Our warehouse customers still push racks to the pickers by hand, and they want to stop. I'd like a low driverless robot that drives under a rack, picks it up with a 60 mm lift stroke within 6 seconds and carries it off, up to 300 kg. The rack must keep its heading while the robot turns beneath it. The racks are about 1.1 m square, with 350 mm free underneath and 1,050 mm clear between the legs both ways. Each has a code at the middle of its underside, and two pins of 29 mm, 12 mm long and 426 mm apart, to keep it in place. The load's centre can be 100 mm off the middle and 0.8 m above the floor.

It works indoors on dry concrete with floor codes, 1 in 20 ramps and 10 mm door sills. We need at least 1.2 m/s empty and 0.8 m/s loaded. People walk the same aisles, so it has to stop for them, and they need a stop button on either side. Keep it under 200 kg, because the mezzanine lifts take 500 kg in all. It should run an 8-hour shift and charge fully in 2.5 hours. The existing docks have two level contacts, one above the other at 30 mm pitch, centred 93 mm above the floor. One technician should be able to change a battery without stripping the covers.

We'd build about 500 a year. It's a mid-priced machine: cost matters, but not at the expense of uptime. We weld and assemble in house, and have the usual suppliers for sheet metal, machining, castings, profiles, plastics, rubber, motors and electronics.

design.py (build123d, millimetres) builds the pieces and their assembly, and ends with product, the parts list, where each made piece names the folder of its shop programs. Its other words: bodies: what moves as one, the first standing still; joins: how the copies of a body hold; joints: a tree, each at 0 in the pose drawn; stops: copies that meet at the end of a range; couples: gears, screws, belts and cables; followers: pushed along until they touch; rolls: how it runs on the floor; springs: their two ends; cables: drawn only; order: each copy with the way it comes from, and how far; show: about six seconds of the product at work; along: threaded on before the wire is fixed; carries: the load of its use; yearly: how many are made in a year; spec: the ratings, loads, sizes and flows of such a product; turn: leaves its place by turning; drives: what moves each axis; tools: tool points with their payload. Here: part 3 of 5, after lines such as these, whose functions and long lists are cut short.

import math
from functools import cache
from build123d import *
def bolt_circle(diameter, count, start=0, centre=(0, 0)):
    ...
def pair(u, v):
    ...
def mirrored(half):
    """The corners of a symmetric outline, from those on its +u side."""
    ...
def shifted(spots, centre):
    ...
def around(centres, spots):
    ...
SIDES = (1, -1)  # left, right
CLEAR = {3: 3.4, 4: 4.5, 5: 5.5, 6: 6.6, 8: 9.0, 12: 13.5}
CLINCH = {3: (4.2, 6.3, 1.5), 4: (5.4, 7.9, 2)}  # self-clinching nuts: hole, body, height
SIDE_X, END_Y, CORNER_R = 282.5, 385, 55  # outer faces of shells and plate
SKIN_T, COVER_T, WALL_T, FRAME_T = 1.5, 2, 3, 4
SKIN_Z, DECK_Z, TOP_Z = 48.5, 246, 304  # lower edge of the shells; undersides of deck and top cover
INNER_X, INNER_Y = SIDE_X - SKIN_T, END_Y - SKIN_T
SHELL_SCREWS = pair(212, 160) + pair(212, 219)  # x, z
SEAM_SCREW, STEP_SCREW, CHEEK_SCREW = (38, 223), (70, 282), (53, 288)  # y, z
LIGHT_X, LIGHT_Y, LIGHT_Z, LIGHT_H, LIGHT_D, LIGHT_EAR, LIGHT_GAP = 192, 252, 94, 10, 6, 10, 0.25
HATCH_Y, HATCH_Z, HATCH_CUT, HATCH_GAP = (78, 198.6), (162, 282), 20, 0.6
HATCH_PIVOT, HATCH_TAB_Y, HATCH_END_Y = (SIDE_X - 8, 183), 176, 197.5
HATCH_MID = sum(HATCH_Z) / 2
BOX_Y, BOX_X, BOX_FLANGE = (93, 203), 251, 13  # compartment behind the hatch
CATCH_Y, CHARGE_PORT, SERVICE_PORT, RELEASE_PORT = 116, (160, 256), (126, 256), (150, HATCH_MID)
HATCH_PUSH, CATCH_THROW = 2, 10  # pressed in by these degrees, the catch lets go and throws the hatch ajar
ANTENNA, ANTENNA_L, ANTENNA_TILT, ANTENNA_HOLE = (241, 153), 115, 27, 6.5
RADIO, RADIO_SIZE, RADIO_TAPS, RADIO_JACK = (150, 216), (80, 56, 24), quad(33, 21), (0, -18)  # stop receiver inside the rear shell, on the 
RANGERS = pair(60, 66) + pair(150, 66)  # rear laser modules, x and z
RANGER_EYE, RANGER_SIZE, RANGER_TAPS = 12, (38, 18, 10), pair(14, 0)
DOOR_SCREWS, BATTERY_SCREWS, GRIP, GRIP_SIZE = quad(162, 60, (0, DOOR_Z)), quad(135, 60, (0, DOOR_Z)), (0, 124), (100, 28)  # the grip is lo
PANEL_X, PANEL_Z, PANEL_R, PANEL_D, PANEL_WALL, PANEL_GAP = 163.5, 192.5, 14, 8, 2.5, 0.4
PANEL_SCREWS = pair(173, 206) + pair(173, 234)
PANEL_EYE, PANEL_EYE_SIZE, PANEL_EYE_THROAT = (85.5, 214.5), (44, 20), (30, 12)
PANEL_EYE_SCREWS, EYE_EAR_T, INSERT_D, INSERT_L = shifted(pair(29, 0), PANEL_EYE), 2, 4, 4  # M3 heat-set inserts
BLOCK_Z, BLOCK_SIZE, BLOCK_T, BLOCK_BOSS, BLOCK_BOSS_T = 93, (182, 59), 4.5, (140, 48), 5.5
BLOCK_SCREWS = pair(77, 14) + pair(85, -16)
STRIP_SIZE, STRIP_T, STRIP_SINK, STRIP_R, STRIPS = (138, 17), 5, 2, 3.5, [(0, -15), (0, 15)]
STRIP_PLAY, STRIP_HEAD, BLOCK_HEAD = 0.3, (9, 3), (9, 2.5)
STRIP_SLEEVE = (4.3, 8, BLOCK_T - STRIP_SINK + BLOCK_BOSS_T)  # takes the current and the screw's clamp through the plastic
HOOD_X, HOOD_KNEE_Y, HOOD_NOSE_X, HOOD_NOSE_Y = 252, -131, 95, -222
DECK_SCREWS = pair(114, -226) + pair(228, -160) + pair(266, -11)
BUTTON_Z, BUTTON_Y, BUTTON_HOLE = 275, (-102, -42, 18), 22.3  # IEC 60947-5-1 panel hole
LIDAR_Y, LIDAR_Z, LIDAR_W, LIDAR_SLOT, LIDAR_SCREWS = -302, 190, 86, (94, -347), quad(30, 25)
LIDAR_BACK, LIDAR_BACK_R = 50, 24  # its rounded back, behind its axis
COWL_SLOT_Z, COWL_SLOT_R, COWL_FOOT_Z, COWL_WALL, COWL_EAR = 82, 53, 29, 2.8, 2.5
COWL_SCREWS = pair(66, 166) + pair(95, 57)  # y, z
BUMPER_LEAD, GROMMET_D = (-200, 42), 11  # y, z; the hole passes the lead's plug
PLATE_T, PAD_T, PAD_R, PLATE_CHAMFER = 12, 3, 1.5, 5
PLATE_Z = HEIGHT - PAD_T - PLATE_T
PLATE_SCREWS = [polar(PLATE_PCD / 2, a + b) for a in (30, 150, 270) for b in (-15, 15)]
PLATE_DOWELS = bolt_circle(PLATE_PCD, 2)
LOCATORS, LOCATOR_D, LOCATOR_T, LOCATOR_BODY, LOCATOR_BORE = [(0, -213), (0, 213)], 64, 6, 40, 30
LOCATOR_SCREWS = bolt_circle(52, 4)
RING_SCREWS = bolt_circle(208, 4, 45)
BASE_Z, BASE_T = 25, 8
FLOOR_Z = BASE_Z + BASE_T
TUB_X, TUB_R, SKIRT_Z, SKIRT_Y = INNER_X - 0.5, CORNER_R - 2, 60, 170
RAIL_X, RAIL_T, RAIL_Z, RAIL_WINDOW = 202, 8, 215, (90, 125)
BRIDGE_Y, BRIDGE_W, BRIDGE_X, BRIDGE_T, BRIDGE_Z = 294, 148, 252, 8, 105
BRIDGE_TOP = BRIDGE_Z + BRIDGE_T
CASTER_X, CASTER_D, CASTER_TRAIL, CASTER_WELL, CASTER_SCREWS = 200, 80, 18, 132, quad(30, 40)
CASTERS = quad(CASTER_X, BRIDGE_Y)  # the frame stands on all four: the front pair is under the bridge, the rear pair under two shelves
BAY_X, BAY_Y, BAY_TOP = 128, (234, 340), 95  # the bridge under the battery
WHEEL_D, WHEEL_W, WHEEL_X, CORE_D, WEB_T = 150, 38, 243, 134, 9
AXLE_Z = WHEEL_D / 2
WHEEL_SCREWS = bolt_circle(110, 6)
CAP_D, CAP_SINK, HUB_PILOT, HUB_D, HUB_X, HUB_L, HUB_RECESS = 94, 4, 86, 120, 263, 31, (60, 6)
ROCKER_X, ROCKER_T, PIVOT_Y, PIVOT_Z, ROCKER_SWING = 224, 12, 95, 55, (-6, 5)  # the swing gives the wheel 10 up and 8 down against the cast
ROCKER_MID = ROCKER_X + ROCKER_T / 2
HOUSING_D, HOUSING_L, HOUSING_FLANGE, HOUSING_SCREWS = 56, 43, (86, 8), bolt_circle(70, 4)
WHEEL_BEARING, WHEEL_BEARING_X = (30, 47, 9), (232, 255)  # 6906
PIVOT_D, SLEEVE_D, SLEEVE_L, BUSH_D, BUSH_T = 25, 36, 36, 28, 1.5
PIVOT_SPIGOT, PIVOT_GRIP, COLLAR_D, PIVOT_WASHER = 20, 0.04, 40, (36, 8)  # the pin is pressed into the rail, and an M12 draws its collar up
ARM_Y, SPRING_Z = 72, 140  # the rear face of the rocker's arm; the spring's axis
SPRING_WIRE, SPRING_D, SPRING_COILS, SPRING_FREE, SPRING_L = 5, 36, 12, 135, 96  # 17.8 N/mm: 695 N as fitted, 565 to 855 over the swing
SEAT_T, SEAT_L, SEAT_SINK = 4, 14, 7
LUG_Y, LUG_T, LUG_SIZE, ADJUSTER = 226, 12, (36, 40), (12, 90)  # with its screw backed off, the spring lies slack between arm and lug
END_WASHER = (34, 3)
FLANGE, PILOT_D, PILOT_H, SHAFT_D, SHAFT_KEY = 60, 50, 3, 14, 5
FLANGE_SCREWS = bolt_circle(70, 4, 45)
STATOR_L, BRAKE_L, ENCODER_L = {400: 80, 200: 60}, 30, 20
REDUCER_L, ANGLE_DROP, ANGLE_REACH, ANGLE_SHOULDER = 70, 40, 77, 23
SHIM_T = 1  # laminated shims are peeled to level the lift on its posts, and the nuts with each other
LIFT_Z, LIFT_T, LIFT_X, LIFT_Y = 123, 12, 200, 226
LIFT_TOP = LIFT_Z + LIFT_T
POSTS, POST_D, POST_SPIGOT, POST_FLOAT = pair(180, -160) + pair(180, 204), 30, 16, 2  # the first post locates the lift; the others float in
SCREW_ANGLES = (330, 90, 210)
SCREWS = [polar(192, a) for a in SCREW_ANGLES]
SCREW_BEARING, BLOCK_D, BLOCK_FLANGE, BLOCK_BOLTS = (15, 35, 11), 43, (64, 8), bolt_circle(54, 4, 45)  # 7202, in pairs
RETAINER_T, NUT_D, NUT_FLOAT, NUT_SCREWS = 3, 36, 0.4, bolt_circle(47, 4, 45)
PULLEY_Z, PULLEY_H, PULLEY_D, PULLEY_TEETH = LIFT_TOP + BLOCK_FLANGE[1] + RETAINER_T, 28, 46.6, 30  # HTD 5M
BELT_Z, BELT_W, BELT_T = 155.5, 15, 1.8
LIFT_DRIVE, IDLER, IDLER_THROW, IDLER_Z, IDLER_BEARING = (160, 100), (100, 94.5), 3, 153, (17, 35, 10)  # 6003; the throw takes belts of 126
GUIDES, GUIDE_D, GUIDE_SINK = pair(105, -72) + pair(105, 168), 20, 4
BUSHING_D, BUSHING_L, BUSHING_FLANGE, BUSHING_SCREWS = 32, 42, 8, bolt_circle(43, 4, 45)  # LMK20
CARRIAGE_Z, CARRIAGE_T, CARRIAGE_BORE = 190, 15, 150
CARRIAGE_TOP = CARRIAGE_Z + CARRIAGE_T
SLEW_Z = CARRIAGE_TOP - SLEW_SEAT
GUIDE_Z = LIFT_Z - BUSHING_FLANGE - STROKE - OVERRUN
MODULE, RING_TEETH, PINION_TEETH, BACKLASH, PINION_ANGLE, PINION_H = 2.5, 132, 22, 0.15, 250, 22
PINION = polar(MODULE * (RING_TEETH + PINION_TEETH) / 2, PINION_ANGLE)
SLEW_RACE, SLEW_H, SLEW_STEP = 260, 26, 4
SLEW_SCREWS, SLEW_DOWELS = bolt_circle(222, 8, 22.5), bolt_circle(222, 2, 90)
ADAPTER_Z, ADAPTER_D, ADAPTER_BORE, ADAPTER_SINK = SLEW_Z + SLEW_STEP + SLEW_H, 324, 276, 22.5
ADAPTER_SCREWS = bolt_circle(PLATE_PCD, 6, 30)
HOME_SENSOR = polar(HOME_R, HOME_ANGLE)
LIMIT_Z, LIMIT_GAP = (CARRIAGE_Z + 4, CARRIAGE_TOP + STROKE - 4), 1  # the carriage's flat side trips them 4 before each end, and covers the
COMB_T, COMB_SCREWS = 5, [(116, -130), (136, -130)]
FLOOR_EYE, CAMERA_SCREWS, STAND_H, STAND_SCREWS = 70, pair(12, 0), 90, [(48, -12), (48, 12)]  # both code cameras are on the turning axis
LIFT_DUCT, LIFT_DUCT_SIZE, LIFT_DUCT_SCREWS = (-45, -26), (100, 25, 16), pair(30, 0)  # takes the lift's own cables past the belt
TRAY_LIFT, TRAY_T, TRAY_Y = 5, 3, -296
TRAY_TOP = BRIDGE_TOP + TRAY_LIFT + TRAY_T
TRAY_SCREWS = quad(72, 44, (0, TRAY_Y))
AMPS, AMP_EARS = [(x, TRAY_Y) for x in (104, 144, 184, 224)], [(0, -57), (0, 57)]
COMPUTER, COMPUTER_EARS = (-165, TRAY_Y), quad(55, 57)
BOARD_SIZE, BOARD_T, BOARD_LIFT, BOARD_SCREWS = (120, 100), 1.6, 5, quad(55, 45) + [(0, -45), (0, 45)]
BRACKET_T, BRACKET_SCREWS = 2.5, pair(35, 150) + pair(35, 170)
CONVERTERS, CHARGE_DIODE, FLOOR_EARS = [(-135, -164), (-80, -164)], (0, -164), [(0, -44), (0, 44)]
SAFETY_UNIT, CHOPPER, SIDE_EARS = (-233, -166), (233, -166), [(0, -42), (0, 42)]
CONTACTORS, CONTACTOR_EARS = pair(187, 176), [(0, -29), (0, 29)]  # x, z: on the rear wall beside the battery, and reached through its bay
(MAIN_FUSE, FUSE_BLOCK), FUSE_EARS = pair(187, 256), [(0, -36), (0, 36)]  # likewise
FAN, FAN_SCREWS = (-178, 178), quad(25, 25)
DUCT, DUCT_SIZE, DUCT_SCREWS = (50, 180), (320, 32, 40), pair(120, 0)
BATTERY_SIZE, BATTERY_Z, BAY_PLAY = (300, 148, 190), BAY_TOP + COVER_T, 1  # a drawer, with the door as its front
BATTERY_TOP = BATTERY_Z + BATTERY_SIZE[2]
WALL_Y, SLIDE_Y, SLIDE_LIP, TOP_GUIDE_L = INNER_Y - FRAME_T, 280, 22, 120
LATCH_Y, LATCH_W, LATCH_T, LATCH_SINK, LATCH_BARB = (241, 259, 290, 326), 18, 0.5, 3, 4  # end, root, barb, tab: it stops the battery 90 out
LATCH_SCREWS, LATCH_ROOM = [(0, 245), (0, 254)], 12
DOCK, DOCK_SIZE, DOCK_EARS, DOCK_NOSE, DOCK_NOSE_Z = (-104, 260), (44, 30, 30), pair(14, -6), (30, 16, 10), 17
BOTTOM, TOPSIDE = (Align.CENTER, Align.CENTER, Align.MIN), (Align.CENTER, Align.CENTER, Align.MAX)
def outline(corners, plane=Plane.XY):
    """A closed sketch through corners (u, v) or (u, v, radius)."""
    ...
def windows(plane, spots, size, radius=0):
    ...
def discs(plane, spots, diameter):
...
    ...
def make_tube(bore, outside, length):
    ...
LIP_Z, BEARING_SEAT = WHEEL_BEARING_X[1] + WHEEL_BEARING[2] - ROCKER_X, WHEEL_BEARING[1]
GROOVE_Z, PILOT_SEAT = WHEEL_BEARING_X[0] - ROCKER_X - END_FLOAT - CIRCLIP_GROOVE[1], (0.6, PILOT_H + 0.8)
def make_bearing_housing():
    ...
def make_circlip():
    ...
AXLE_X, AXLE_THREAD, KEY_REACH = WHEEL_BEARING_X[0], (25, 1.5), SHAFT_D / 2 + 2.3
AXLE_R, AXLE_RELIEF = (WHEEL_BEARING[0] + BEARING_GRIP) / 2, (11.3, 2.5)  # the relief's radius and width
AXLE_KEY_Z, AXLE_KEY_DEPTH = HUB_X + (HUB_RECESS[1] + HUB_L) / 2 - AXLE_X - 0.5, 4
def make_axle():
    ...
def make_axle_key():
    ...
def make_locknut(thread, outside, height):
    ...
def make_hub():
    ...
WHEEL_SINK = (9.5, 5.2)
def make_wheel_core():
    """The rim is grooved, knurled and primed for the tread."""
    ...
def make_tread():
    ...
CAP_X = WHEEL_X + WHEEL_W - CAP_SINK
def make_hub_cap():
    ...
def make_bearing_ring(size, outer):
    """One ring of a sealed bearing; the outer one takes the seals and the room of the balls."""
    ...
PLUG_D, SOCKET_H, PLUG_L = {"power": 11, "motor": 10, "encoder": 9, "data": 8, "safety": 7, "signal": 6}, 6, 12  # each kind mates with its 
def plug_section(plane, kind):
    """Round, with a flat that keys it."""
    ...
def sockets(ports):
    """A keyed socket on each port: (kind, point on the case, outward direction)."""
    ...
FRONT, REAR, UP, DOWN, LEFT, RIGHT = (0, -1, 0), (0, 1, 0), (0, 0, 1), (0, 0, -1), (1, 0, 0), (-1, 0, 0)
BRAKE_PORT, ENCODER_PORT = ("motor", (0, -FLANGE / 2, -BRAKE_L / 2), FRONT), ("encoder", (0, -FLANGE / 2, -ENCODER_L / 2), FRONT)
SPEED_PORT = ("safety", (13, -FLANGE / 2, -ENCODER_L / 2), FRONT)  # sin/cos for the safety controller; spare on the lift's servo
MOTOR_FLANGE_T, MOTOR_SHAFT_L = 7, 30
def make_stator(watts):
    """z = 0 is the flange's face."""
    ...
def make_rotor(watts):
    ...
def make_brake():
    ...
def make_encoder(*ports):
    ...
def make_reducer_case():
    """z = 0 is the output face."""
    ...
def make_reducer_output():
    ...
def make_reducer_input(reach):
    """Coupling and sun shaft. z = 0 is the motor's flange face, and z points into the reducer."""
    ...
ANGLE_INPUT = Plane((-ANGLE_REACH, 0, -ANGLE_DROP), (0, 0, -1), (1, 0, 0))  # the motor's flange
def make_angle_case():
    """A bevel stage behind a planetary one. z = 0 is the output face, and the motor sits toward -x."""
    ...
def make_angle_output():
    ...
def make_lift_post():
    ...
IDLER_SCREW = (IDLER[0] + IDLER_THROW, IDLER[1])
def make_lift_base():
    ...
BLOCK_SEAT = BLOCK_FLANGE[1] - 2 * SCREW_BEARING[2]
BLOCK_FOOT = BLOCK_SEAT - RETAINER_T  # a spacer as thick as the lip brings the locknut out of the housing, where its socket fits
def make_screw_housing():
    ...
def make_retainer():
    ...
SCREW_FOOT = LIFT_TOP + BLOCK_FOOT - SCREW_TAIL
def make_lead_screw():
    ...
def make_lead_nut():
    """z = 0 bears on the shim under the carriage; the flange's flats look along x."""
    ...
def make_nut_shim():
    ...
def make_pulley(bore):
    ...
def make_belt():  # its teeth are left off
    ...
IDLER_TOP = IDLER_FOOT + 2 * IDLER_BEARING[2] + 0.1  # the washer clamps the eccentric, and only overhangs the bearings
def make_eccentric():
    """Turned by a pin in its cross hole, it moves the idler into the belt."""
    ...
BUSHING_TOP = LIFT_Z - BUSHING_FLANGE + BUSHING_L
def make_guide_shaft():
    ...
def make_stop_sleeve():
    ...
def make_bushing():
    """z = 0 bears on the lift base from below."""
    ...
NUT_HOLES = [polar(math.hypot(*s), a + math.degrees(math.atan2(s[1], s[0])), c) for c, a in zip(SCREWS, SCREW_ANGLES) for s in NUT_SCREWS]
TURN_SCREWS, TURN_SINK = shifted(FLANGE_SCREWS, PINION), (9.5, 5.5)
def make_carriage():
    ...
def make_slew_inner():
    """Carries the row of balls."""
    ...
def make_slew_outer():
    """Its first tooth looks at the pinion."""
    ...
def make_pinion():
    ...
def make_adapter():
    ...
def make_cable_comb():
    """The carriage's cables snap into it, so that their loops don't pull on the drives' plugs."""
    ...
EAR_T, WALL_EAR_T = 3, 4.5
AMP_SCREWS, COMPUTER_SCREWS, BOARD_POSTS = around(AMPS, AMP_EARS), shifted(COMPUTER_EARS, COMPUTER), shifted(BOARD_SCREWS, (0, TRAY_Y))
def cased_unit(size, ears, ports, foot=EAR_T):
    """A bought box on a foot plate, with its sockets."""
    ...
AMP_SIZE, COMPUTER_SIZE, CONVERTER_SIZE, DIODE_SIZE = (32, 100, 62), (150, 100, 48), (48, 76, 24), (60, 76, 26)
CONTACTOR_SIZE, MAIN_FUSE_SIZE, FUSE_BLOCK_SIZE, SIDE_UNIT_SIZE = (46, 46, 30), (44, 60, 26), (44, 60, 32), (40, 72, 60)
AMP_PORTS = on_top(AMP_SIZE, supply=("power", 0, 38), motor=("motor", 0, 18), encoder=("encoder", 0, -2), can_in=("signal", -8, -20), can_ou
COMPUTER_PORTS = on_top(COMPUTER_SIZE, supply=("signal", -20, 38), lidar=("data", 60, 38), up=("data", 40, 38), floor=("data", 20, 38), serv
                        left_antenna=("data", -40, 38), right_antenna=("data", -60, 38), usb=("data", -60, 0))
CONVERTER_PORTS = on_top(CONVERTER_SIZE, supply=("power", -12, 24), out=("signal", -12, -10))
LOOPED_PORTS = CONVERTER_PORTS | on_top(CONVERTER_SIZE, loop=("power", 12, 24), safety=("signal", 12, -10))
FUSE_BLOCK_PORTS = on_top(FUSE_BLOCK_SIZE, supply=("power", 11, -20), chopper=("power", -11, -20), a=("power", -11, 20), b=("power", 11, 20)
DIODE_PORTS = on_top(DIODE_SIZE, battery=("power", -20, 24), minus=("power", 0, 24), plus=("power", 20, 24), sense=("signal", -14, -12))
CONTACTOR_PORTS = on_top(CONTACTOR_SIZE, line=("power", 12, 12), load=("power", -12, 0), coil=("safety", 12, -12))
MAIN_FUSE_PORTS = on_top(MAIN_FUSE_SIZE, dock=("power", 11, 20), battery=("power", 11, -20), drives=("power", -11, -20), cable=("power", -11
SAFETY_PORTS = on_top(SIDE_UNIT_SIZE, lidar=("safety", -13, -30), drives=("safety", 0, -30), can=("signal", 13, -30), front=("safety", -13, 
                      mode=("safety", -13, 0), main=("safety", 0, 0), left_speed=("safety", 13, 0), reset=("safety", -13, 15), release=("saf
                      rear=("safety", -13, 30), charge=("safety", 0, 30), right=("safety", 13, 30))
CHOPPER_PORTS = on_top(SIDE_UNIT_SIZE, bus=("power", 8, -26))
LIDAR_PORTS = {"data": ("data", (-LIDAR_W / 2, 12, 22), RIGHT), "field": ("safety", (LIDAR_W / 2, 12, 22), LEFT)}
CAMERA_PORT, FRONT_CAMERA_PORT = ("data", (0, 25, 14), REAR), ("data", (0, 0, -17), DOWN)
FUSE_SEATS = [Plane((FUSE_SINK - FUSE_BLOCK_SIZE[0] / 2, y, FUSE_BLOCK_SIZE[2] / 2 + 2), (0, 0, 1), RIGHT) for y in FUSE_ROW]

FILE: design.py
def make_chopper():
    with BuildPart() as part:
        cased_unit(SIDE_UNIT_SIZE, SIDE_EARS, CHOPPER_PORTS)
        cut(windows(level(SIDE_UNIT_SIZE[2]), [(0, y) for y in range(-8, 33, 8)], (SIDE_UNIT_SIZE[0], 4)), 20)  # cooling fins
    return part.part


def make_computer():
    with BuildPart() as part:
        cased_unit(COMPUTER_SIZE, COMPUTER_EARS, COMPUTER_PORTS)
        cut(windows(level(COMPUTER_SIZE[2]), [(x, 0) for x in range(-45, 70, 10)], (5, 54)), 8)  # cooling fins
    return part.part


BATTERY_FACE, BATTERY_THREAD = Plane((0, INNER_Y, 0), (-1, 0, 0), REAR), 9


def make_battery():
    """Drawn in its bay. The dock sits in the notch at its front right corner."""
    (width, depth, high), (end, root, _, tab) = BATTERY_SIZE, LATCH_Y
    top, socket = level(BATTERY_TOP), facade(DOCK[1] + DOCK_SIZE[1] / 2 + 1.5)
    with BuildPart() as part:
        with Locations((0, INNER_Y - depth / 2, BATTERY_Z)):
            Box(width, depth, high, align=BOTTOM)
        fillet(part.edges(), 4)
        extrude(windows(socket, [(DOCK[0] - 14, BAY_TOP)], (DOCK_SIZE[0] + 36, 2 * DOCK_SIZE[2] + 90)), amount=depth, mode=Mode.SUBTRACT)
        cut(windows(socket, [(DOCK[0], BAY_TOP + DOCK_NOSE_Z)], DOCK_NOSE[:2], 4), DOCK_NOSE[2])
        cut(windows(BATTERY_FACE, [(GRIP[0], GRIP[1] + 8)], (GRIP_SIZE[0] + 6, GRIP_SIZE[1] + 18), 6), 22)  # room for the fingers
        for s in SIDES:
            cut(windows(Plane((s * width / 2, 330, 236), (0, 1, 0), (s, 0, 0)), [(0, 0)], (76, 30), 8), 15)  # hand holds
        cut(windows(top, [(0, (end + tab) / 2)], (LATCH_W + 2, tab - end + 2)), LATCH_SINK)
        cut(windows(top, [(0, (root + tab) / 2 + 1)], (LATCH_W + 2, tab - root + 2)), LATCH_ROOM)
        holes(top.offset(-LATCH_SINK), LATCH_SCREWS, 3, BATTERY_THREAD)
        holes(BATTERY_FACE, BATTERY_SCREWS, 5, BATTERY_THREAD)
    return part.part


LIDAR_H = 65


def make_lidar():
    with BuildPart() as part:
        extrude(outline(mirrored([(LIDAR_W / 2, -41, 12), (LIDAR_W / 2, LIDAR_BACK, LIDAR_BACK_R)])), amount=LIDAR_H)
        fillet(part.faces().sort_by(Axis.Z)[-1].edges(), 5)
        holes(underside(0), LIDAR_SCREWS, 4, 8)
        sockets(LIDAR_PORTS.values())
    return part.part


def make_lidar_window():
    with BuildPart() as part:
        revolve(outline([(0, 0), (37.5, 0), (37.5, 0.5), (35, 0.5, 2), (32, 50, 4), (0, 50)], Plane.XZ), Axis.Z)
    return part.part


def make_code_camera():
    """Looks along z, with six lamps round its lens."""
    with BuildPart() as part:
        extrude(windows(Plane.XY, [(0, 0)], (40, 50), 6), amount=36)
        extrude(discs(level(36), [(0, 0)], 20), amount=8)
        holes(level(44), [(0, 0)], 15, 2)
        extrude(discs(level(36), bolt_circle(29, 6), 5), amount=2)
        holes(underside(0), CAMERA_SCREWS, 4, 10)
        sockets([CAMERA_PORT])
    return part.part


def make_front_camera():
    """z = 0 lies on the panel's back."""
    ears = pair(PANEL_EYE_SCREWS[1][0] - PANEL_EYE[0], 0)
    with BuildPart() as part:
        extrude(windows(Plane.XY, [(0, 0)], (66, 22), 3), amount=-EYE_EAR_T)
        extrude(windows(Plane.XY, [(0, 0)], (44, 22), 2), amount=-17)
        cut(windows(Plane.XY, [(-3, 0)], (16, 9), 1), 0.6)
        extrude(discs(level(-0.6), [(-3, 0)], 6), amount=1.5)
        holes(level(0.9), [(-3, 0)], 3.5, 0.6)  # lens
        holes(Plane.XY, ears, CLEAR[3], EYE_EAR_T)
        sockets([FRONT_CAMERA_PORT])
    return part.part


RANGER_THREAD = 7.5


def make_ranger():
    """Looks along z through the rear wall."""
    with BuildPart() as part:
        extrude(windows(Plane.XY, [(0, 0)], RANGER_SIZE[:2], 3), amount=-RANGER_SIZE[2])
        holes(Plane.XY, [(0, 0)], RANGER_EYE - 1, 0.6)  # lens
        holes(Plane.XY, RANGER_TAPS, 3, RANGER_THREAD)
    return part.part


SENSOR_L = 26
HOME_TAIL = SENSOR_L - (SLEW_Z + SLEW_STEP - LIMIT_GAP - CARRIAGE_Z)
LIMIT_REACH = RAIL_X + RAIL_T - LIFT_X - LIMIT_GAP


def make_sensor():
    """M8 x 1 barrel with its lock nut; z = 0 is the nut's face, and the sensing face lies toward -z."""
    with BuildPart() as part:
        with Locations((0, 0, -LIMIT_REACH)):
            Cylinder(4, SENSOR_L, align=BOTTOM)
        with BuildSketch():
            RegularPolygon(7.5, 6)
        extrude(amount=4)
    return part.part


def make_home_sensor():
    with BuildPart() as part:
        with Locations((0, 0, HOME_TAIL - SENSOR_L)):
            Cylinder(4, SENSOR_L, align=BOTTOM)
        with BuildSketch():
            RegularPolygon(7.5, 6)
        extrude(amount=4)
    return part.part


FAN_T = 15


def make_fan():  # frame, blades and both finger guards as one
    with BuildPart() as part:
        extrude(windows(Plane.XY, [(0, 0)], (60, 60), 4), amount=FAN_T)
        holes(level(FAN_T), [(0, 0)], 57, FAN_T)
        Cylinder(12, FAN_T, align=BOTTOM)
        with PolarLocations(20, 7):
            with Locations(Location((0, 0, FAN_T / 2), (40, 0, 0))):
                Box(18.5, 13, 1)
        for z in (1.2, FAN_T):
            for size in ((59, 1.5), (1.5, 59)):
                extrude(windows(level(z), [(0, 0)], size), amount=-1.2)
            for r in (17.5, 23):
                revolve(windows(Plane.XZ, [(r, z - 0.6)], (1.2, 1.2)), Axis.Z)
        holes(level(FAN_T), FAN_SCREWS, CLEAR[4], FAN_T)
    return part.part


DUCT_WALL, DUCT_MOUTH = 1.5, 10


def make_duct(size, screws):
    """Slotted wiring duct, whose fingers close over the cables; x runs along it, and z = 0 is its back."""
    length, width, high = size
    slots = [(x, 0) for x in range(20 - length // 2, length // 2, 20)]
    with BuildPart() as part:
        Box(length, width, high, align=BOTTOM)
        cut(windows(level(high - DUCT_WALL), [(0, 0)], (length, width - 2 * DUCT_WALL)), high - 2 * DUCT_WALL)
        cut(windows(level(high), [(0, 0)], (length, DUCT_MOUTH)), DUCT_WALL)
        cut(windows(level(high), slots, (10, width)), high - 6)
        holes(level(DUCT_WALL), screws, CLEAR[4], DUCT_WALL)
    return part.part


def make_panel_socket():
    with BuildPart() as part:
        Cylinder(14, 3, align=BOTTOM)
        collar()
        cut(plug_section(level(3), "power"), 10)
    return part.part


CATCH_SIZE, PLUNGER_D, PLUNGER_L = (16, 24), 10, 16
CATCH_GAP = round((HATCH_PIVOT[1] - CATCH_Y + CATCH_SIZE[0] / 2) * math.tan(math.radians(HATCH_PUSH)), 2)
CATCH_L = INNER_X - CATCH_GAP - BOX_X - SKIN_T


def make_catch():
    with BuildPart() as part:
        extrude(windows(Plane.XY, [(0, 0)], CATCH_SIZE), amount=CATCH_L)
        holes(underside(0), [(0, 0)], 4, 9)
        holes(level(CATCH_L), [(0, 0)], PLUNGER_D + 0.1, PLUNGER_L)
    return part.part


def make_plunger():
    """z = 0 is its magnet's face."""
    with BuildPart() as part:
        revolve(half_section([(0, -PLUNGER_L), (PLUNGER_D / 2, -PLUNGER_L), (PLUNGER_D / 2, 0, 1), (0, 0)]), Axis.Z)
    return part.part


def make_lug():
    """Ring terminal; its barrel points along +x."""
    with BuildPart() as part:
        extrude(windows(Plane.XY, [(4, 0)], (18, 10), 3), amount=1)
        with Locations((16, 0, 3.5)):
            Cylinder(3.4, 12, rotation=(0, 90, 0))
        holes(level(1), [(0, 0)], 4.3, 1)
    return part.part


# ================================================================ standard fasteners
HEADS = {"cap": {3: (5.5, 3), 4: (7, 4), 5: (8.5, 5), 6: (10, 6), 8: (13, 8)}, "button": {3: (5.7, 1.65), 4: (7.6, 2.2), 5: (9.5, 2.75), 8: (14, 4.4)}, "countersunk": {3: (6.72, 1.86), 8: (17.92, 4.96), 12: (26.88, 7.44)}}
KEYS = {"cap": {3: 2.5, 4: 3, 5: 4, 6: 5, 8: 6}, "button": {3: 2, 4: 2.5, 5: 3, 8: 5}, "countersunk": {3: 2, 8: 5, 12: 8}}
HEXAGONS = {4: (7, 3.2, 2.8), 12: (18, 10.8, 7.5)}  # across flats; heights of the nut and of the bolt's head
NORMS = {"cap": "ISO4762", "button": "ISO7380", "countersunk": "ISO10642"}


@cache
def make_screw(kind, size, length):
    (across, high), r = HEADS[kind][size], size / 2
    head = {"cap": [(r, 0), (across / 2, 0), (across / 2, high, 0.08 * size), (0, high)],
            "button": [(r, 0), (across / 2, 0), (across / 2, 0.15 * high), (0.42 * across, 0.6 * high), (0.27 * across, high), (0, high)],
            "countersunk": [(r, -high), (across / 2, 0), (0, 0)]}[kind]
    with BuildPart() as part:
        revolve(half_section([(0, -length), (r, -length, 0.1 * size), *head]), Axis.Z)
        with BuildSketch(level(head[-1][1])):
            RegularPolygon(KEYS[kind][size] / 2, 6, major_radius=False)
        extrude(amount=-0.55 * high, mode=Mode.SUBTRACT)
    return part.part


def make_insert():
    with BuildPart() as part:
        revolve(half_section([(1.5, -INSERT_L), (INSERT_D / 2, -INSERT_L), (INSERT_D / 2, 0), (1.5, 0)]), Axis.Z)
    return part.part


def make_nut(size):
    flats, high, _ = HEXAGONS[size]
    with BuildPart() as part:
        with BuildSketch():
            RegularPolygon(flats / 2, 6, major_radius=False)
            Circle(size / 2, mode=Mode.SUBTRACT)
        extrude(amount=high)
    return part.part


def make_bolt(size, length):
    flats, _, high = HEXAGONS[size]
    with BuildPart() as part:
        with BuildSketch():
            RegularPolygon(flats / 2, 6, major_radius=False)
        extrude(amount=high)
        revolve(half_section([(0, -length), (size / 2, -length, 0.05 * size), (size / 2, 0), (0, 0)]), Axis.Z)
    return part.part


def make_clinch_nut(size):
    hole, body, high = CLINCH[size]
    with BuildPart() as part:
        revolve(half_section([(size / 2, -0.9), (hole / 2, -0.9), (hole / 2, 0), (body / 2, 0), (body / 2, high), (size / 2, high)]), Axis.Z)
    return part.part


def make_dowel():
    with BuildPart() as part:
        revolve(half_section([(0, 0), (DOWEL_D / 2, 0, 0.8), (DOWEL_D / 2, DOWEL_L, 0.8), (0, DOWEL_L)]), Axis.Z)
    return part.part


# ================================================================ where each copy stands; the left comes before the right
FLIP = Rot(180, 0, 0)
AXLES, PIVOTS = ([Location((0, y, z), (0, 90 * s, 0)) for s in SIDES] for y, z in ((0, AXLE_Z), (PIVOT_Y, PIVOT_Z)))
FRONT_FACE, REAR_FACE = facade(-END_Y).location, Rot(0, 0, 180) * facade(-END_Y).location
CONTACTS = facade(-INNER_Y).location * Pos(0, BLOCK_Z)
PANEL = facade(PANEL_D - END_Y).location
LIFT_BOX, TURN_BOX = Pos(*LIFT_DRIVE, LIFT_Z), Pos(*PINION, CARRIAGE_Z) * Rot(0, 0, 180)
PINION_PLACE = Pos(*PINION, CARRIAGE_Z) * Rot(0, 0, PINION_ANGLE - 180 + 180 / PINION_TEETH)
MOTORS = [a * Pos(0, 0, ROCKER_X - REDUCER_L) for a in AXLES] + [LIFT_BOX * ANGLE_INPUT.location * Rot(0, 0, -90)]
TURN_MOTOR = TURN_BOX * ANGLE_INPUT.location * Rot(0, 0, 90)
LIGHTS = [Pos(0, 0, LIGHT_Z) * Rot(*turn) for turn in ((0, 0, 0), (0, 180, 0), (180, 0, 0), (0, 0, 180))]
CASTER_WHEELS = [Pos(x + dx, y - CASTER_TRAIL, CASTER_D / 2) * Rot(0, 90, 0) for x, y in CASTERS for dx in (-14, 14)]
PLATE_TOP, REAR_WALL = PLATE_Z + PLATE_T, facade(WALL_Y).location
HATCH_PINS = [Pos(*HATCH_PIVOT, HATCH_Z[1] + SKIN_T), Pos(*HATCH_PIVOT, HATCH_Z[0] - SKIN_T) * FLIP]
PIVOT_ROOTS, PIVOT_ENDS = [p * Pos(0, 0, RAIL_X) * FLIP for p in PIVOTS], [p * Pos(0, 0, RAIL_X + RAIL_T + PIVOT_END) for p in PIVOTS]
SPRING_LINES = [Plane((s * ROCKER_MID, ARM_Y, SPRING_Z), (s, 0, 0), REAR).location for s in SIDES]  # from the arm to the rear
SPRING_SPAN = SPRING_L + 2 * SEAT_T
SHAFT_ENDS = [Pos(*LIFT_DRIVE, PULLEY_Z + PULLEY_H), Pos(*PINION, CARRIAGE_Z + ANGLE_SHOULDER + PINION_H)]


def on_side(side, x, y, z):
    """On a side wall, with z pointing out and y up."""
    return Plane((side * x, y, z), (0, side, 0), (side, 0, 0)).location


def on_sides(x, spots):
    return [on_side(s, x, *spot) for s in SIDES for spot in spots]


def on_axles(x, spots=((0, 0),), turn=Location()):
    return [a * Pos(*spot, x) * turn for a in AXLES for spot in spots]


def upright(spots, z, frame=Location()):
    return [frame * Pos(*spot, z) for spot in spots]


def inverted(spots, z, frame=Location()):
    return [frame * Pos(*spot, z) * FLIP for spot in spots]


def raised(places, z):
    return [place * Pos(0, 0, z) for place in places]


END_WASHERS = PIVOT_ENDS + upright(POSTS, LIFT_TOP) + inverted(GUIDES, GUIDE_Z)
CONTROLS = on_sides(HOOD_X, [(y, BUTTON_Z) for y in BUTTON_Y])
HATCH_PORTS = [on_side(1, BOX_X + SKIN_T, *p) for p in (CHARGE_PORT, SERVICE_PORT, RELEASE_PORT)]
TERMINALS = raised(CONTROLS, -COVER_T) + [p * Pos(0, 0, -SKIN_T) * Rot(0, 0, turn) for p, turn in zip(HATCH_PORTS, (90, -90, -90))]
LIFT_DUCT_PLACE = Pos(*LIFT_DUCT, LIFT_TOP) * Rot(0, 0, 90)

AT = {
    "Base plate": [Pos(0, 0, BASE_Z)],
    "Side rail": [flank(RAIL_X).location, flank(-RAIL_X - RAIL_T).location],
    "Caster bridge": [Pos(0, -BRIDGE_Y, BRIDGE_TOP)],
    "Caster shelf": [Pos(s * CASTER_X, BRIDGE_Y, BRIDGE_TOP) * Rot(0, 0, 90 - 90 * s) for s in SIDES],
    "Spring lug": [line * Pos(-LUG_TAP[0][0], 0, LUG_Y - ARM_Y) for line in SPRING_LINES],
    "Battery bridge": [Pos(0, 0, BAY_TOP)],
    "Front wall": [Location()],
    "Rear wall": [Rot(0, 0, 180)],
    "Charging surround": [facade(-INNER_Y).location],
    "Side frame": [Location(), Rot(0, 0, 180)],
    "Caster plate": upright(CASTERS, 0),
    "Caster fork": upright(CASTERS, 0),
    "Caster wheel": CASTER_WHEELS,
    "Pivot pin": raised(PIVOTS, RAIL_X + RAIL_T),
    "Rocker": [flank(ROCKER_X).location, flank(-ROCKER_X - ROCKER_T).location],
    "Wheel spring": raised(SPRING_LINES, SEAT_T),
    "Spring seat": SPRING_LINES + [line * FLIP for line in raised(SPRING_LINES, SPRING_SPAN)],
    "Adjusting screw": raised(SPRING_LINES, SPRING_SPAN - SEAT_SINK + ADJUSTER[1]),
    "Adjusting nut": raised(SPRING_LINES, LUG_Y + LUG_T - ARM_Y),
    "Pivot washer": PIVOT_ROOTS,
    "Pivot sleeve": raised(PIVOTS, ROCKER_X),
    "Pivot bush": [p * Pos(0, 0, ROCKER_X) * end for p in PIVOTS for end in (FLIP, Pos(0, 0, SLEEVE_L))],
    "End washer": END_WASHERS,
    "Rocker buffer": upright(BUFFERS, FLOOR_Z),
    "Circlip": on_axles(ROCKER_X + GROOVE_Z),
    "Bearing housing": on_axles(ROCKER_X),
    "Wheel bearing outer": [a * Pos(0, 0, x) for a in AXLES for x in WHEEL_BEARING_X],
    "Wheel bearing inner": [a * Pos(0, 0, x) for a in AXLES for x in WHEEL_BEARING_X],
    "Axle": on_axles(AXLE_X),
    "Axle key": on_axles(AXLE_X, turn=Plane((AXLE_KEY_DEPTH - AXLE_R, 0, AXLE_KEY_Z), (0, 0, 1), (-1, 0, 0)).location),
    "Axle spacer": on_axles(ROCKER_X + LIP_Z),
    "Hub": on_axles(HUB_X, turn=Rot(0, 0, 180)),
    "Axle nut": on_axles(HUB_X + HUB_L),
    "Wheel core": on_axles(WHEEL_X),
    "Tread": on_axles(WHEEL_X),
    "Hub cap": on_axles(CAP_X),
    "Wheel reducer case": on_axles(ROCKER_X),
    "Wheel reducer output": on_axles(ROCKER_X),
    "Wheel reducer input": MOTORS[:2],
    "Servo stator": MOTORS,
    "Servo rotor": MOTORS,
    "Servo brake": raised(MOTORS, -STATOR_L[400]),
    "Servo encoder": raised(MOTORS, -STATOR_L[400] - BRAKE_L),
    "Lift post": upright(POSTS, FLOOR_Z),
    "Post shim": upright(POSTS, LIFT_Z - SHIM_T),
    "Lift base": [Pos(0, 0, LIFT_Z)],
    "Screw housing": upright(SCREWS, LIFT_TOP),
    "Screw bearing outer": [Pos(*c, LIFT_TOP + BLOCK_SEAT + k * SCREW_BEARING[2]) for c in SCREWS for k in (0, 1)],
    "Screw bearing inner": [Pos(*c, LIFT_TOP + BLOCK_SEAT + k * SCREW_BEARING[2]) for c in SCREWS for k in (0, 1)],
    "Bearing retainer": upright(SCREWS, PULLEY_Z - RETAINER_T),
    "Screw spacer": [Pos(*c, z) for c in SCREWS for z in (PULLEY_Z - RETAINER_T, LIFT_TOP + BLOCK_FOOT)],
    "Screw pulley": upright(SCREWS, PULLEY_Z),
    "Lead screw": upright(SCREWS, SCREW_FOOT),
    "Lead nut": [Pos(*c, CARRIAGE_Z - SHIM_T) * Rot(0, 0, a) for c, a in zip(SCREWS, SCREW_ANGLES)],
    "Nut shim": [Pos(*c, CARRIAGE_Z - SHIM_T) * Rot(0, 0, a) for c, a in zip(SCREWS, SCREW_ANGLES)],
    "Screw locknut": inverted(SCREWS, LIFT_TOP + BLOCK_FOOT),
    "Lift reducer case": [LIFT_BOX],
    "Lift reducer output": [LIFT_BOX],
    "Lift reducer input": MOTORS[2:],
    "Motor pulley": upright([LIFT_DRIVE], PULLEY_Z),
    "Shaft washer": SHAFT_ENDS,
    "Belt": [Pos(0, 0, BELT_Z)],
    "Idler eccentric": [Pos(*IDLER, LIFT_TOP) * Rot(0, 0, -90)],
    "Idler bearing outer": [Pos(*IDLER, IDLER_Z + k * IDLER_BEARING[2]) for k in (0, 1)],
    "Idler bearing inner": [Pos(*IDLER, IDLER_Z + k * IDLER_BEARING[2]) for k in (0, 1)],
    "Idler washer": upright([IDLER_SCREW], LIFT_TOP + IDLER_TOP),
    "Ball bushing": upright(GUIDES, LIFT_Z),
    "Stop sleeve": upright(GUIDES, BUSHING_TOP),
    "Guide shaft": upright(GUIDES, GUIDE_Z),
    "Carriage": [Pos(0, 0, CARRIAGE_Z)],
    "Turn reducer case": [TURN_BOX],
    "Turn reducer output": [PINION_PLACE],
    "Turn reducer input": [TURN_MOTOR],
    "Turn stator": [TURN_MOTOR],
    "Turn rotor": [TURN_MOTOR],
    "Turn brake": raised([TURN_MOTOR], -STATOR_L[200]),
    "Turn encoder": raised([TURN_MOTOR], -STATOR_L[200] - BRAKE_L),
    "Pinion": raised([PINION_PLACE], ANGLE_SHOULDER),
    "Slewing inner ring": [Pos(0, 0, SLEW_Z)],
    "Slewing ring gear": [Pos(0, 0, SLEW_Z) * Rot(0, 0, PINION_ANGLE)],
    "Dowel": upright(SLEW_DOWELS, SLEW_Z - DOWEL_L / 2) + upright(PLATE_DOWELS, PLATE_Z + DOWEL_SINK - DOWEL_L),
    "Turn adapter": [Pos(0, 0, ADAPTER_Z)],
    "Load plate": [Pos(0, 0, PLATE_Z)],
    "End pad": [Pos(0, 0, PLATE_TOP) * Rot(0, 0, a) for a in (0, 180)],
    "Side pad": [Pos(0, 0, PLATE_TOP) * Rot(0, 0, a) for a in (90, 270)],
    "Locator": upright(LOCATORS, PLATE_TOP),
    "Centre ring": [Pos(0, 0, PLATE_Z)],
    "Bore sleeve": [Pos(0, 0, PLATE_Z - SLEEVE_DROP)],
    "Camera window": [Pos(0, 0, PLATE_Z - SLEEVE_DROP - SLEEVE_H)],
    "Front shell": [Location()],
    "Rear shell": [Location()],
    "Hatch": [Location()],
    "Hatch box": [Location()],
    "Hatch nut": HATCH_PINS,
    "Hatch washer": upright([HATCH_PIVOT], HATCH_Z[0]),
    "Hatch catch": [on_side(1, BOX_X + SKIN_T, CATCH_Y, HATCH_MID)],
    "Catch plunger": [on_side(1, INNER_X, CATCH_Y, HATCH_MID)],
    "Charging socket": HATCH_PORTS[:1],
    "Service socket": HATCH_PORTS[1:2],
    "Release button": HATCH_PORTS[2:],
    "Release button cap": HATCH_PORTS[2:],
    "Hood wall": [Location()],
    "Hood ledge": [Pos(0, 0, DECK_Z - WALL_T)],
    "Left cheek": [Location()],
    "Right cheek": [Location()],
    "Top cover": [Pos(0, 0, TOP_Z)],
    "Deck": [Pos(0, 0, DECK_Z)],
    "Front panel": [PANEL],
    "Contact block": [CONTACTS],
    "Charging strip": upright(STRIPS, BLOCK_T - STRIP_SINK, CONTACTS),
    "Strip sleeve": upright(STRIPS, -BLOCK_BOSS_T, CONTACTS),
    "Strip lug": inverted(STRIPS, -BLOCK_BOSS_T, CONTACTS),
    "Strip nut": inverted(STRIPS, -BLOCK_BOSS_T - 1, CONTACTS),
    "Wheel housing": on_sides(SIDE_X, [(0, 0)]),
    "Corner light": LIGHTS,
    "LED strip": LIGHTS,
    "Bumper": [Location(), Rot(0, 0, 180)],
    "Grommet": [on_side(-1, TUB_X - FRAME_T, end * BUMPER_LEAD[0], BUMPER_LEAD[1]) * FLIP for end in (1, -1)],
    "Edge trim": [on_side(-1, RAIL_X + RAIL_T, *FAN)],
    "Cable comb": [Pos(0, 0, LIFT_TOP)],
    "Power button": CONTROLS[:1],
    "Power button cap": CONTROLS[:1],
    "Reset button": CONTROLS[3:4],
    "Reset button cap": CONTROLS[3:4],
    "Mode selector": CONTROLS[1:2],
    "USB port": CONTROLS[4:5],
    "Stop button": CONTROLS[2::3],
    "Stop button head": CONTROLS[2::3],
    "Terminal unit": [TERMINALS[k] for k in (0, 1, 2, 3, 5, 8)],  # power, mode, left stop, reset, right stop, brake release
    "Data terminal": [TERMINALS[4], TERMINALS[7]],
    "Charging terminal": [TERMINALS[6]],
    "Antenna": [on_side(s, SIDE_X, *ANTENNA) * Rot(0, 0, -s * ANTENNA_TILT) for s in SIDES] + [on_side(-1, SIDE_X, *shifted([RADIO_JACK], RADIO)[0]) * Rot(0, 0, ANTENNA_TILT)],
    "Radio receiver": [on_side(-1, INNER_X, *RADIO)],
    "Antenna jack": on_sides(INNER_X, [ANTENNA]),
    "Lidar bracket": [Location()],
    "Lidar": [Pos(0, LIDAR_Y, LIDAR_Z)],
    "Lidar window": [Pos(0, LIDAR_Y, LIDAR_Z + LIDAR_H)],
    "Front camera": upright([PANEL_EYE], 0, PANEL),
    "Panel insert": inverted(PANEL_EYE_SCREWS, 0, PANEL),
    "Camera stand": [Pos(0, 0, LIFT_TOP)],
    "Code camera": [Pos(0, 0, LIFT_TOP + STAND_H), Pos(0, 0, LIFT_Z) * FLIP],
    "Rear laser": upright(RANGERS, -SKIN_T - FRAME_T, REAR_FACE),
    "Limit switch": [on_side(1, RAIL_X + RAIL_T, *spot) for spot in LIMIT_SENSORS] + [on_side(-1, RAIL_X + RAIL_T, *LIMIT_SENSORS[0])],  # low, high, and the safety controller's own low one
    "Home switch": inverted([HOME_SENSOR], CARRIAGE_Z),
    "Tray spacer": upright(TRAY_SCREWS, BRIDGE_TOP),
    "Electronics tray": [Pos(0, 0, TRAY_TOP - TRAY_T)],
    "Tray nut": inverted(AMP_SCREWS + COMPUTER_SCREWS, TRAY_TOP - TRAY_T),
    "Board standoff": upright(BOARD_POSTS, TRAY_TOP - TRAY_T),
    "Control board": [Pos(0, TRAY_Y, TRAY_TOP + BOARD_LIFT)],
    "Servo drive": upright(AMPS, TRAY_TOP),
    "Computer": upright([COMPUTER], TRAY_TOP),
    "24 V converter": upright(CONVERTERS[:1], FLOOR_Z),

    "12 V converter": upright(CONVERTERS[1:], FLOOR_Z),
    "Charge diode": upright([CHARGE_DIODE], FLOOR_Z),
    "Fuse block": upright([FUSE_BLOCK], 0, REAR_WALL),
    "Drive fuse": [REAR_WALL * Pos(*FUSE_BLOCK) * seat.location for seat in FUSE_SEATS],
    "Main contactor": upright(CONTACTORS[1:], 0, REAR_WALL),
    "Charge contactor": upright(CONTACTORS[:1], 0, REAR_WALL),
    "Main fuse": upright([MAIN_FUSE], 0, REAR_WALL),
    "Safety controller": upright([SAFETY_UNIT], FLOOR_Z),
    "Brake chopper": upright([CHOPPER], FLOOR_Z),
    "Fan": [on_side(1, RAIL_X + RAIL_T, *FAN)],
    "Cable duct": on_sides(RAIL_X + RAIL_T, [DUCT]),
    "Lift duct": [LIFT_DUCT_PLACE],
    "Battery tray": [Pos(0, 0, BAY_TOP)],
    "Battery guide": [Pos(0, WALL_Y - TOP_GUIDE_L / 2, BATTERY_TOP + BAY_PLAY + COVER_T) * Rot(0, 0, a) for a in (0, 180)],
    "Battery dock": upright([DOCK], BAY_TOP),
    "Battery latch": [Pos(0, 0, BATTERY_TOP - LATCH_SINK)],
    "Battery": [Location()],
    "Battery door": [BATTERY_FACE.location],
}

# name: kind, size, length, places. All go in with medium thread locker, but for those of covers, door and plastic pieces.
SCREWS_USED = {
    "Caster screw": ("cap", 8, 14, inverted(around(CASTERS, CASTER_SCREWS), BRIDGE_Z - CASTER_PLATE[2])),
    "Pivot screw": ("button", 8, 20, raised(PIVOT_ENDS, END_WASHER[1])),
    "Root screw": ("countersunk", 12, 25, raised(PIVOT_ROOTS, PIVOT_WASHER[1])),  # 10.9
    "Seat screw": ("cap", 6, 25, raised(SPRING_LINES, SEAT_L)),
    "End screw": ("cap", 8, 20, raised(END_WASHERS[len(PIVOT_ENDS):], END_WASHER[1])),
    "Post screw": ("countersunk", 8, 20, inverted(POSTS, BASE_Z)),
    "Housing screw": ("cap", 6, 20, on_axles(ROCKER_X + ROCKER_T + HOUSING_FLANGE[1], HOUSING_SCREWS)),
    "Reducer screw": ("cap", 5, 30, on_axles(ROCKER_X + ROCKER_T + HOUSING_FLANGE[1], FLANGE_SCREWS)),
    "Motor screw": ("cap", 5, 16, [p for m in [*MOTORS, TURN_MOTOR] for p in inverted(FLANGE_SCREWS, -MOTOR_FLANGE_T, m)]),
    "Wheel screw": ("cap", 5, 12, on_axles(WHEEL_X + WHEEL_W - WHEEL_SINK[1], WHEEL_SCREWS)),
    "Retainer screw": ("cap", 5, 20, upright(around(SCREWS, BLOCK_BOLTS), PULLEY_Z)),
    "Bushing screw": ("cap", 5, 12, inverted(around(GUIDES, BUSHING_SCREWS), LIFT_Z - 3)),
    "Gearbox screw": ("cap", 5, 20, upright(shifted(FLANGE_SCREWS, LIFT_DRIVE), LIFT_TOP) + upright(TURN_SCREWS, CARRIAGE_TOP - TURN_SINK[1])),
    "Shaft screw": ("button", 5, 12, raised(SHAFT_ENDS, 1.5)),
    "Idler screw": ("cap", 6, 50, upright([IDLER_SCREW], LIFT_TOP + IDLER_TOP + 1.6)),
    "Guide screw": ("countersunk", 8, 25, upright(GUIDES, SLEW_Z)),
    "Nut screw": ("cap", 6, 25, upright(NUT_HOLES, CARRIAGE_TOP)),
    "Slewing screw": ("cap", 8, 30, upright(SLEW_SCREWS, SLEW_Z + SLEW_H - 8.5)),
    "Adapter screw": ("cap", 8, 70, upright(ADAPTER_SCREWS, PLATE_Z - ADAPTER_SINK)),
    "Plate screw": ("cap", 8, 20, upright(PLATE_SCREWS, PLATE_TOP - PLATE_SINK[1])),
    "Locator screw": ("cap", 3, 8, upright(around(LOCATORS, LOCATOR_SCREWS), PLATE_TOP - LOCATOR_SINK[1])),
    "Ring screw": ("button", 4, 10, inverted(RING_SCREWS, PLATE_Z - RING_FLANGE[1])),
    "Foot screw": ("cap", 5, 10, upright(SIDE_FRAME_SCREWS, FLOOR_Z + FRAME_T)),
    "Shell screw": ("button", 3, 6, upright(SHELL_SCREWS, 0, FRONT_FACE) + upright(SHELL_SCREWS, 0, REAR_FACE) + on_sides(SIDE_X, [SEAM_SCREW]) + on_sides(SIDE_X, [STEP_SCREW]) + [on_side(-1, SIDE_X, *s) for s in shifted(RADIO_TAPS, RADIO)]),
    "Deck screw": ("button", 3, 5, upright(DECK_SCREWS, DECK_Z + COVER_T)),
    "Cheek screw": ("button", 3, 5, on_sides(HOOD_X, [CHEEK_SCREW])),
    "Cover screw": ("button", 4, 10, upright(TOP_SCREWS, TOP_Z + COVER_T)),
    "Wheel housing screw": ("button", 4, 8, on_sides(SIDE_X + COWL_EAR, COWL_SCREWS)),
    "Hatch screw": ("button", 3, 6, raised(HATCH_PINS, 1.5)),
    "Catch screw": ("button", 4, 8, [on_side(1, BOX_X, CATCH_Y, HATCH_MID) * FLIP]),
    "Panel screw": ("button", 3, 6, inverted(PANEL_SCREWS, 0, PANEL)),
    "Lens screw": ("button", 3, 6, inverted(PANEL_EYE_SCREWS, -EYE_EAR_T, PANEL)),
    "Block screw": ("button", 4, 6, upright(BLOCK_SCREWS, BLOCK_T - BLOCK_HEAD[1], CONTACTS)),
    "Strip screw": ("button", 4, 16, upright(STRIPS, BLOCK_T - STRIP_SINK + STRIP_T - STRIP_HEAD[1], CONTACTS)),
    "Bracket screw": ("cap", 3, 6, inverted(BRACKET_SCREWS, -SKIN_T - FRAME_T - BRACKET_T, FRONT_FACE)),
    "Lidar screw": ("cap", 4, 8, inverted(shifted(LIDAR_SCREWS, (0, LIDAR_Y)), LIDAR_Z - BRACKET_T)),
    "Stand screw": ("cap", 4, 10, inverted(CAMERA_SCREWS, LIFT_TOP + STAND_H - WALL_T) + upright(STAND_SCREWS, LIFT_TOP + WALL_T)),
    "Camera screw": ("cap", 4, 20, upright(CAMERA_SCREWS, LIFT_TOP)),
    "Laser screw": ("countersunk", 3, 10, upright(RANGER_SCREWS, -SKIN_T, REAR_FACE)),
    "Tray screw": ("cap", 4, 16, upright(TRAY_SCREWS, TRAY_TOP)),
    "Board screw": ("button", 3, 6, upright(BOARD_POSTS, TRAY_TOP + BOARD_LIFT + BOARD_T)),
    "Unit screw": ("cap", 4, 8, upright(AMP_SCREWS + COMPUTER_SCREWS, TRAY_TOP + EAR_T)),
    "Floor screw": ("cap", 4, 10, upright(FLOOR_UNIT_SCREWS, FLOOR_Z + EAR_T)),
    "Wall screw": ("cap", 4, 8, upright(WALL_UNIT_SCREWS, WALL_EAR_T, REAR_WALL)),
    "Fan screw": ("cap", 4, 20, [on_side(1, RAIL_X + RAIL_T + FAN_T, *s) for s in shifted(FAN_SCREWS, FAN)]),
    "Duct screw": ("button", 4, 8, on_sides(RAIL_X + RAIL_T + DUCT_WALL, shifted(DUCT_SCREWS, DUCT)) + upright(LIFT_DUCT_SCREWS, DUCT_WALL, LIFT_DUCT_PLACE)),
    "Comb screw": ("cap", 4, 12, upright(COMB_SCREWS, LIFT_TOP + COMB_T)),
    "Dock screw": ("cap", 4, 35, upright(DOCK_SCREWS, BAY_TOP + DOCK_SIZE[2])),
    "Latch screw": ("button", 3, 8, upright(LATCH_SCREWS, BATTERY_TOP - LATCH_SINK + LATCH_T)),
    "Battery screw": ("button", 5, 8, upright(BATTERY_SCREWS, 0, REAR_FACE)),
    "Door screw": ("button", 4, 6, upright(DOOR_SCREWS, 0, REAR_FACE)),
}
AT.update({name: row[3] for name, row in SCREWS_USED.items()})


def place_of(copy):
    name, _, number = copy.rpartition("-")
    return AT[name][int(number) - 1]


# the sockets of each unit, by the unit's copy
SOCKETS = {
    **{f"Servo brake-{k}": {"motor": BRAKE_PORT} for k in (1, 2, 3)},
    **{f"Servo encoder-{k}": {"encoder": ENCODER_PORT, "speed": SPEED_PORT} for k in (1, 2)},
    "Servo encoder-3": {"encoder": ENCODER_PORT},
    "Turn brake-1": {"motor": BRAKE_PORT},
    "Turn encoder-1": {"encoder": ENCODER_PORT},
    **{f"Servo drive-{k}": AMP_PORTS for k in (1, 2, 3, 4)},
    **{f"Code camera-{k}": {"data": CAMERA_PORT} for k in (1, 2)},
    "Front camera-1": {"data": FRONT_CAMERA_PORT},
    "Computer-1": COMPUTER_PORTS,
    "24 V converter-1": LOOPED_PORTS,
    "12 V converter-1": CONVERTER_PORTS,
    "Charge diode-1": DIODE_PORTS,
    "Fuse block-1": FUSE_BLOCK_PORTS,
    "Main contactor-1": CONTACTOR_PORTS,
    "Charge contactor-1": CONTACTOR_PORTS,
    "Main fuse-1": MAIN_FUSE_PORTS,
    "Safety controller-1": SAFETY_PORTS,
    "Brake chopper-1": CHOPPER_PORTS,
    "Lidar-1": LIDAR_PORTS,
    **{f"LED strip-{k}": {"lead": STRIP_PORT} for k in (1, 2, 3, 4)},
    **{f"{name}-{k + 1}": {"lead": (kind, TERMINAL_SOCKET, FRONT)} for name, kind in (("Terminal unit", "safety"), ("Data terminal", "data"), ("Charging terminal", "power")) for k in range(len(AT[name]))},
}
PLUGS = {}  # (unit, socket): the plug's copy
for unit, ports in SOCKETS.items():
    for port, (kind, point, way) in ports.items():
        places = AT.setdefault(f"{kind.capitalize()} plug", [])
        places.append(place_of(unit) * Plane(point, z_dir=way).offset(SOCKET_H).location)
        PLUGS[unit, port] = f"{kind.capitalize()} plug-{len(places)}"


def placed(name, piece):
    return [place * piece for place in AT[name]]


def screws(name):
    return placed(name, make_screw(*SCREWS_USED[name][:3]))


if __name__ == "__main__":
    assembly = Compound(children=[
        *placed("Base plate", make_base_plate()),  # Base plate
        *placed("Side rail", make_side_rail()),  # Side rail
        *placed("Caster bridge", make_caster_bridge()),  # Caster bridge
        *placed("Caster shelf", make_caster_shelf()),  # Caster shelf
        *placed("Spring lug", make_spring_lug()),  # Spring lug
        *placed("Battery bridge", make_battery_bridge()),  # Battery bridge
        *placed("Front wall", make_front_wall()),  # Front wall
        *placed("Rear wall", make_rear_wall()),  # Rear wall
        *placed("Charging surround", make_surround()),  # Charging surround
        *placed("Side frame", make_side_frame()),  # Side frame
        *placed("Caster plate", make_caster_plate()),  # Caster plate
        *placed("Caster fork", make_caster_fork()),  # Caster fork
        *placed("Caster wheel", make_caster_wheel()),  # Caster wheel
        *placed("Pivot pin", make_pivot_pin()),  # Pivot pin
        *placed("Rocker", make_rocker()),  # Rocker
        *placed("Wheel spring", make_wheel_spring()),  # Wheel spring
        *placed("Spring seat", make_spring_seat()),  # Spring seat
        *placed("Adjusting screw", make_bolt(*ADJUSTER)),  # Adjusting screw
        *placed("Adjusting nut", make_nut(ADJUSTER[0])),  # Adjusting nut
        *placed("Pivot washer", make_pivot_washer()),  # Pivot washer
        *placed("Pivot sleeve", make_pivot_sleeve()),  # Pivot sleeve
        *placed("Pivot bush", make_pivot_bush()),  # Pivot bush
        *placed("End washer", make_end_washer()),  # End washer
        *placed("Rocker buffer", make_buffer()),  # Rocker buffer
        *placed("Bearing housing", make_bearing_housing()),  # Bearing housing
        *placed("Circlip", make_circlip()),  # Circlip
        *placed("Wheel bearing outer", make_bearing_ring(WHEEL_BEARING, True)),  # Wheel bearing outer
        *placed("Wheel bearing inner", make_bearing_ring(WHEEL_BEARING, False)),  # Wheel bearing inner
        *placed("Axle", make_axle()),  # Axle
        *placed("Axle key", make_axle_key()),  # Axle key
        *placed("Axle spacer", make_tube(30.1, 36, HUB_X + HUB_RECESS[1] - ROCKER_X - LIP_Z)),  # Axle spacer
        *placed("Hub", make_hub()),  # Hub
        *placed("Axle nut", make_locknut(AXLE_THREAD[0], 38, 7)),  # Axle nut
        *placed("Wheel core", make_wheel_core()),  # Wheel core
        *placed("Tread", make_tread()),  # Tread
        *placed("Hub cap", make_hub_cap()),  # Hub cap
        *placed("Wheel reducer case", make_reducer_case()),  # Wheel reducer case
        *placed("Wheel reducer output", make_reducer_output()),  # Wheel reducer output
        *placed("Wheel reducer input", make_reducer_input(REDUCER_L - 30.5)),  # Wheel reducer input
        *placed("Servo stator", make_stator(400)),  # Servo stator
        *placed("Servo rotor", make_rotor(400)),  # Servo rotor
        *placed("Servo brake", make_brake()),  # Servo brake
        *placed("Servo encoder", make_encoder(ENCODER_PORT, SPEED_PORT)),  # Servo encoder
        *placed("Lift post", make_lift_post()),  # Lift post
        *placed("Post shim", make_tube(POST_SPIGOT + 0.2, POST_D, SHIM_T)),  # Post shim
        *placed("Lift base", make_lift_base()),  # Lift base
        *placed("Screw housing", make_screw_housing()),  # Screw housing
        *placed("Screw bearing outer", make_bearing_ring(SCREW_BEARING, True)),  # Screw bearing outer
        *placed("Screw bearing inner", make_bearing_ring(SCREW_BEARING, False)),  # Screw bearing inner
        *placed("Bearing retainer", make_retainer()),  # Bearing retainer
        *placed("Screw spacer", make_tube(15.1, 21, RETAINER_T)),  # Screw spacer
        *placed("Screw pulley", make_pulley(SCREW_BEARING[0])),  # Screw pulley
        *placed("Lead screw", make_lead_screw()),  # Lead screw
        *placed("Lead nut", make_lead_nut()),  # Lead nut
        *placed("Nut shim", make_nut_shim()),  # Nut shim
        *placed("Screw locknut", make_locknut(SCREW_BEARING[0], 25, 5)),  # Screw locknut
        *placed("Lift reducer case", make_angle_case()),  # Lift reducer case
        *placed("Lift reducer output", make_angle_output()),  # Lift reducer output
        *placed("Lift reducer input", make_reducer_input(ANGLE_REACH - 9.5)),  # Lift reducer input
        *placed("Motor pulley", make_pulley(SHAFT_D)),  # Motor pulley
        *placed("Shaft washer", make_tube(5.3, 20, 1.5)),  # Shaft washer
        *placed("Belt", make_belt()),  # Belt
        *placed("Idler eccentric", make_eccentric()),  # Idler eccentric
        *placed("Idler bearing outer", make_bearing_ring(IDLER_BEARING, True)),  # Idler bearing outer
        *placed("Idler bearing inner", make_bearing_ring(IDLER_BEARING, False)),  # Idler bearing inner
        *placed("Idler washer", make_tube(6.4, 18, 1.6)),  # Idler washer
        *placed("Ball bushing", make_bushing()),  # Ball bushing
        *placed("Stop sleeve", make_stop_sleeve()),  # Stop sleeve
        *placed("Guide shaft", make_guide_shaft()),  # Guide shaft
        *placed("Carriage", make_carriage()),  # Carriage
        *placed("Turn reducer case", make_angle_case()),  # Turn reducer case
        *placed("Turn reducer output", make_angle_output()),  # Turn reducer output
        *placed("Turn reducer input", make_reducer_input(ANGLE_REACH - 9.5)),  # Turn reducer input
        *placed("Turn stator", make_stator(200)),  # Turn stator
        *placed("Turn rotor", make_rotor(200)),  # Turn rotor
        *placed("Turn brake", make_brake()),  # Turn brake
        *placed("Turn encoder", make_encoder(ENCODER_PORT)),  # Turn encoder
        *placed("Pinion", make_pinion()),  # Pinion
        *placed("Slewing inner ring", make_slew_inner()),  # Slewing inner ring
        *placed("Slewing ring gear", make_slew_outer()),  # Slewing ring gear
        *placed("Dowel", make_dowel()),  # Dowel
        *placed("Turn adapter", make_adapter()),  # Turn adapter
        *placed("Load plate", make_load_plate()),  # Load plate
        *placed("End pad", make_end_pad()),  # End pad
        *placed("Side pad", make_side_pad()),  # Side pad
        *placed("Locator", make_locator()),  # Locator
        *placed("Centre ring", make_centre_ring()),  # Centre ring
        *placed("Bore sleeve", make_bore_sleeve()),  # Bore sleeve
        *placed("Camera window", make_camera_window()),  # Camera window
        *placed("Front shell", make_front_shell()),  # Front shell
        *placed("Rear shell", make_rear_shell()),  # Rear shell
        *placed("Hatch", make_hatch()),  # Hatch
        *placed("Hatch box", make_hatch_box()),  # Hatch box
        *placed("Hatch nut", make_clinch_nut(3)),  # Hatch nut
        *placed("Hatch washer", make_tube(3.2, 7, 0.5)),  # Hatch washer
        *placed("Hatch catch", make_catch()),  # Hatch catch
        *placed("Catch plunger", make_plunger()),  # Catch plunger
        *placed("Charging socket", make_panel_socket()),  # Charging socket
        *placed("Service socket", make_panel_socket()),  # Service socket
        *placed("Release button", make_button_body()),  # Release button
        *placed("Release button cap", make_button_cap()),  # Release button cap
        *placed("Hood wall", make_hood_wall()),  # Hood wall
        *placed("Hood ledge", make_hood_ledge()),  # Hood ledge
        *placed("Left cheek", make_left_cheek()),  # Left cheek
        *placed("Right cheek", make_right_cheek()),  # Right cheek
        *placed("Top cover", make_top_cover()),  # Top cover
        *placed("Deck", make_deck()),  # Deck
        *placed("Front panel", make_front_panel()),  # Front panel
        *placed("Contact block", make_contact_block()),  # Contact block
        *placed("Charging strip", make_contact_strip()),  # Charging strip
        *placed("Strip sleeve", make_tube(*STRIP_SLEEVE)),  # Strip sleeve
        *placed("Strip lug", make_lug()),  # Strip lug
        *placed("Strip nut", make_nut(4)),  # Strip nut
        *placed("Wheel housing", make_wheel_housing()),  # Wheel housing
        *placed("Corner light", make_corner_light()),  # Corner light
        *placed("LED strip", make_led_strip()),  # LED strip
        *placed("Bumper", make_bumper()),  # Bumper
        *placed("Grommet", make_grommet()),  # Grommet
        *placed("Edge trim", make_edge_trim()),  # Edge trim
        *placed("Cable comb", make_cable_comb()),  # Cable comb
        *placed("Power button", make_button_body()),  # Power button
        *placed("Power button cap", make_button_cap()),  # Power button cap
        *placed("Reset button", make_button_body()),  # Reset button
        *placed("Reset button cap", make_button_cap()),  # Reset button cap
        *placed("Mode selector", make_selector()),  # Mode selector
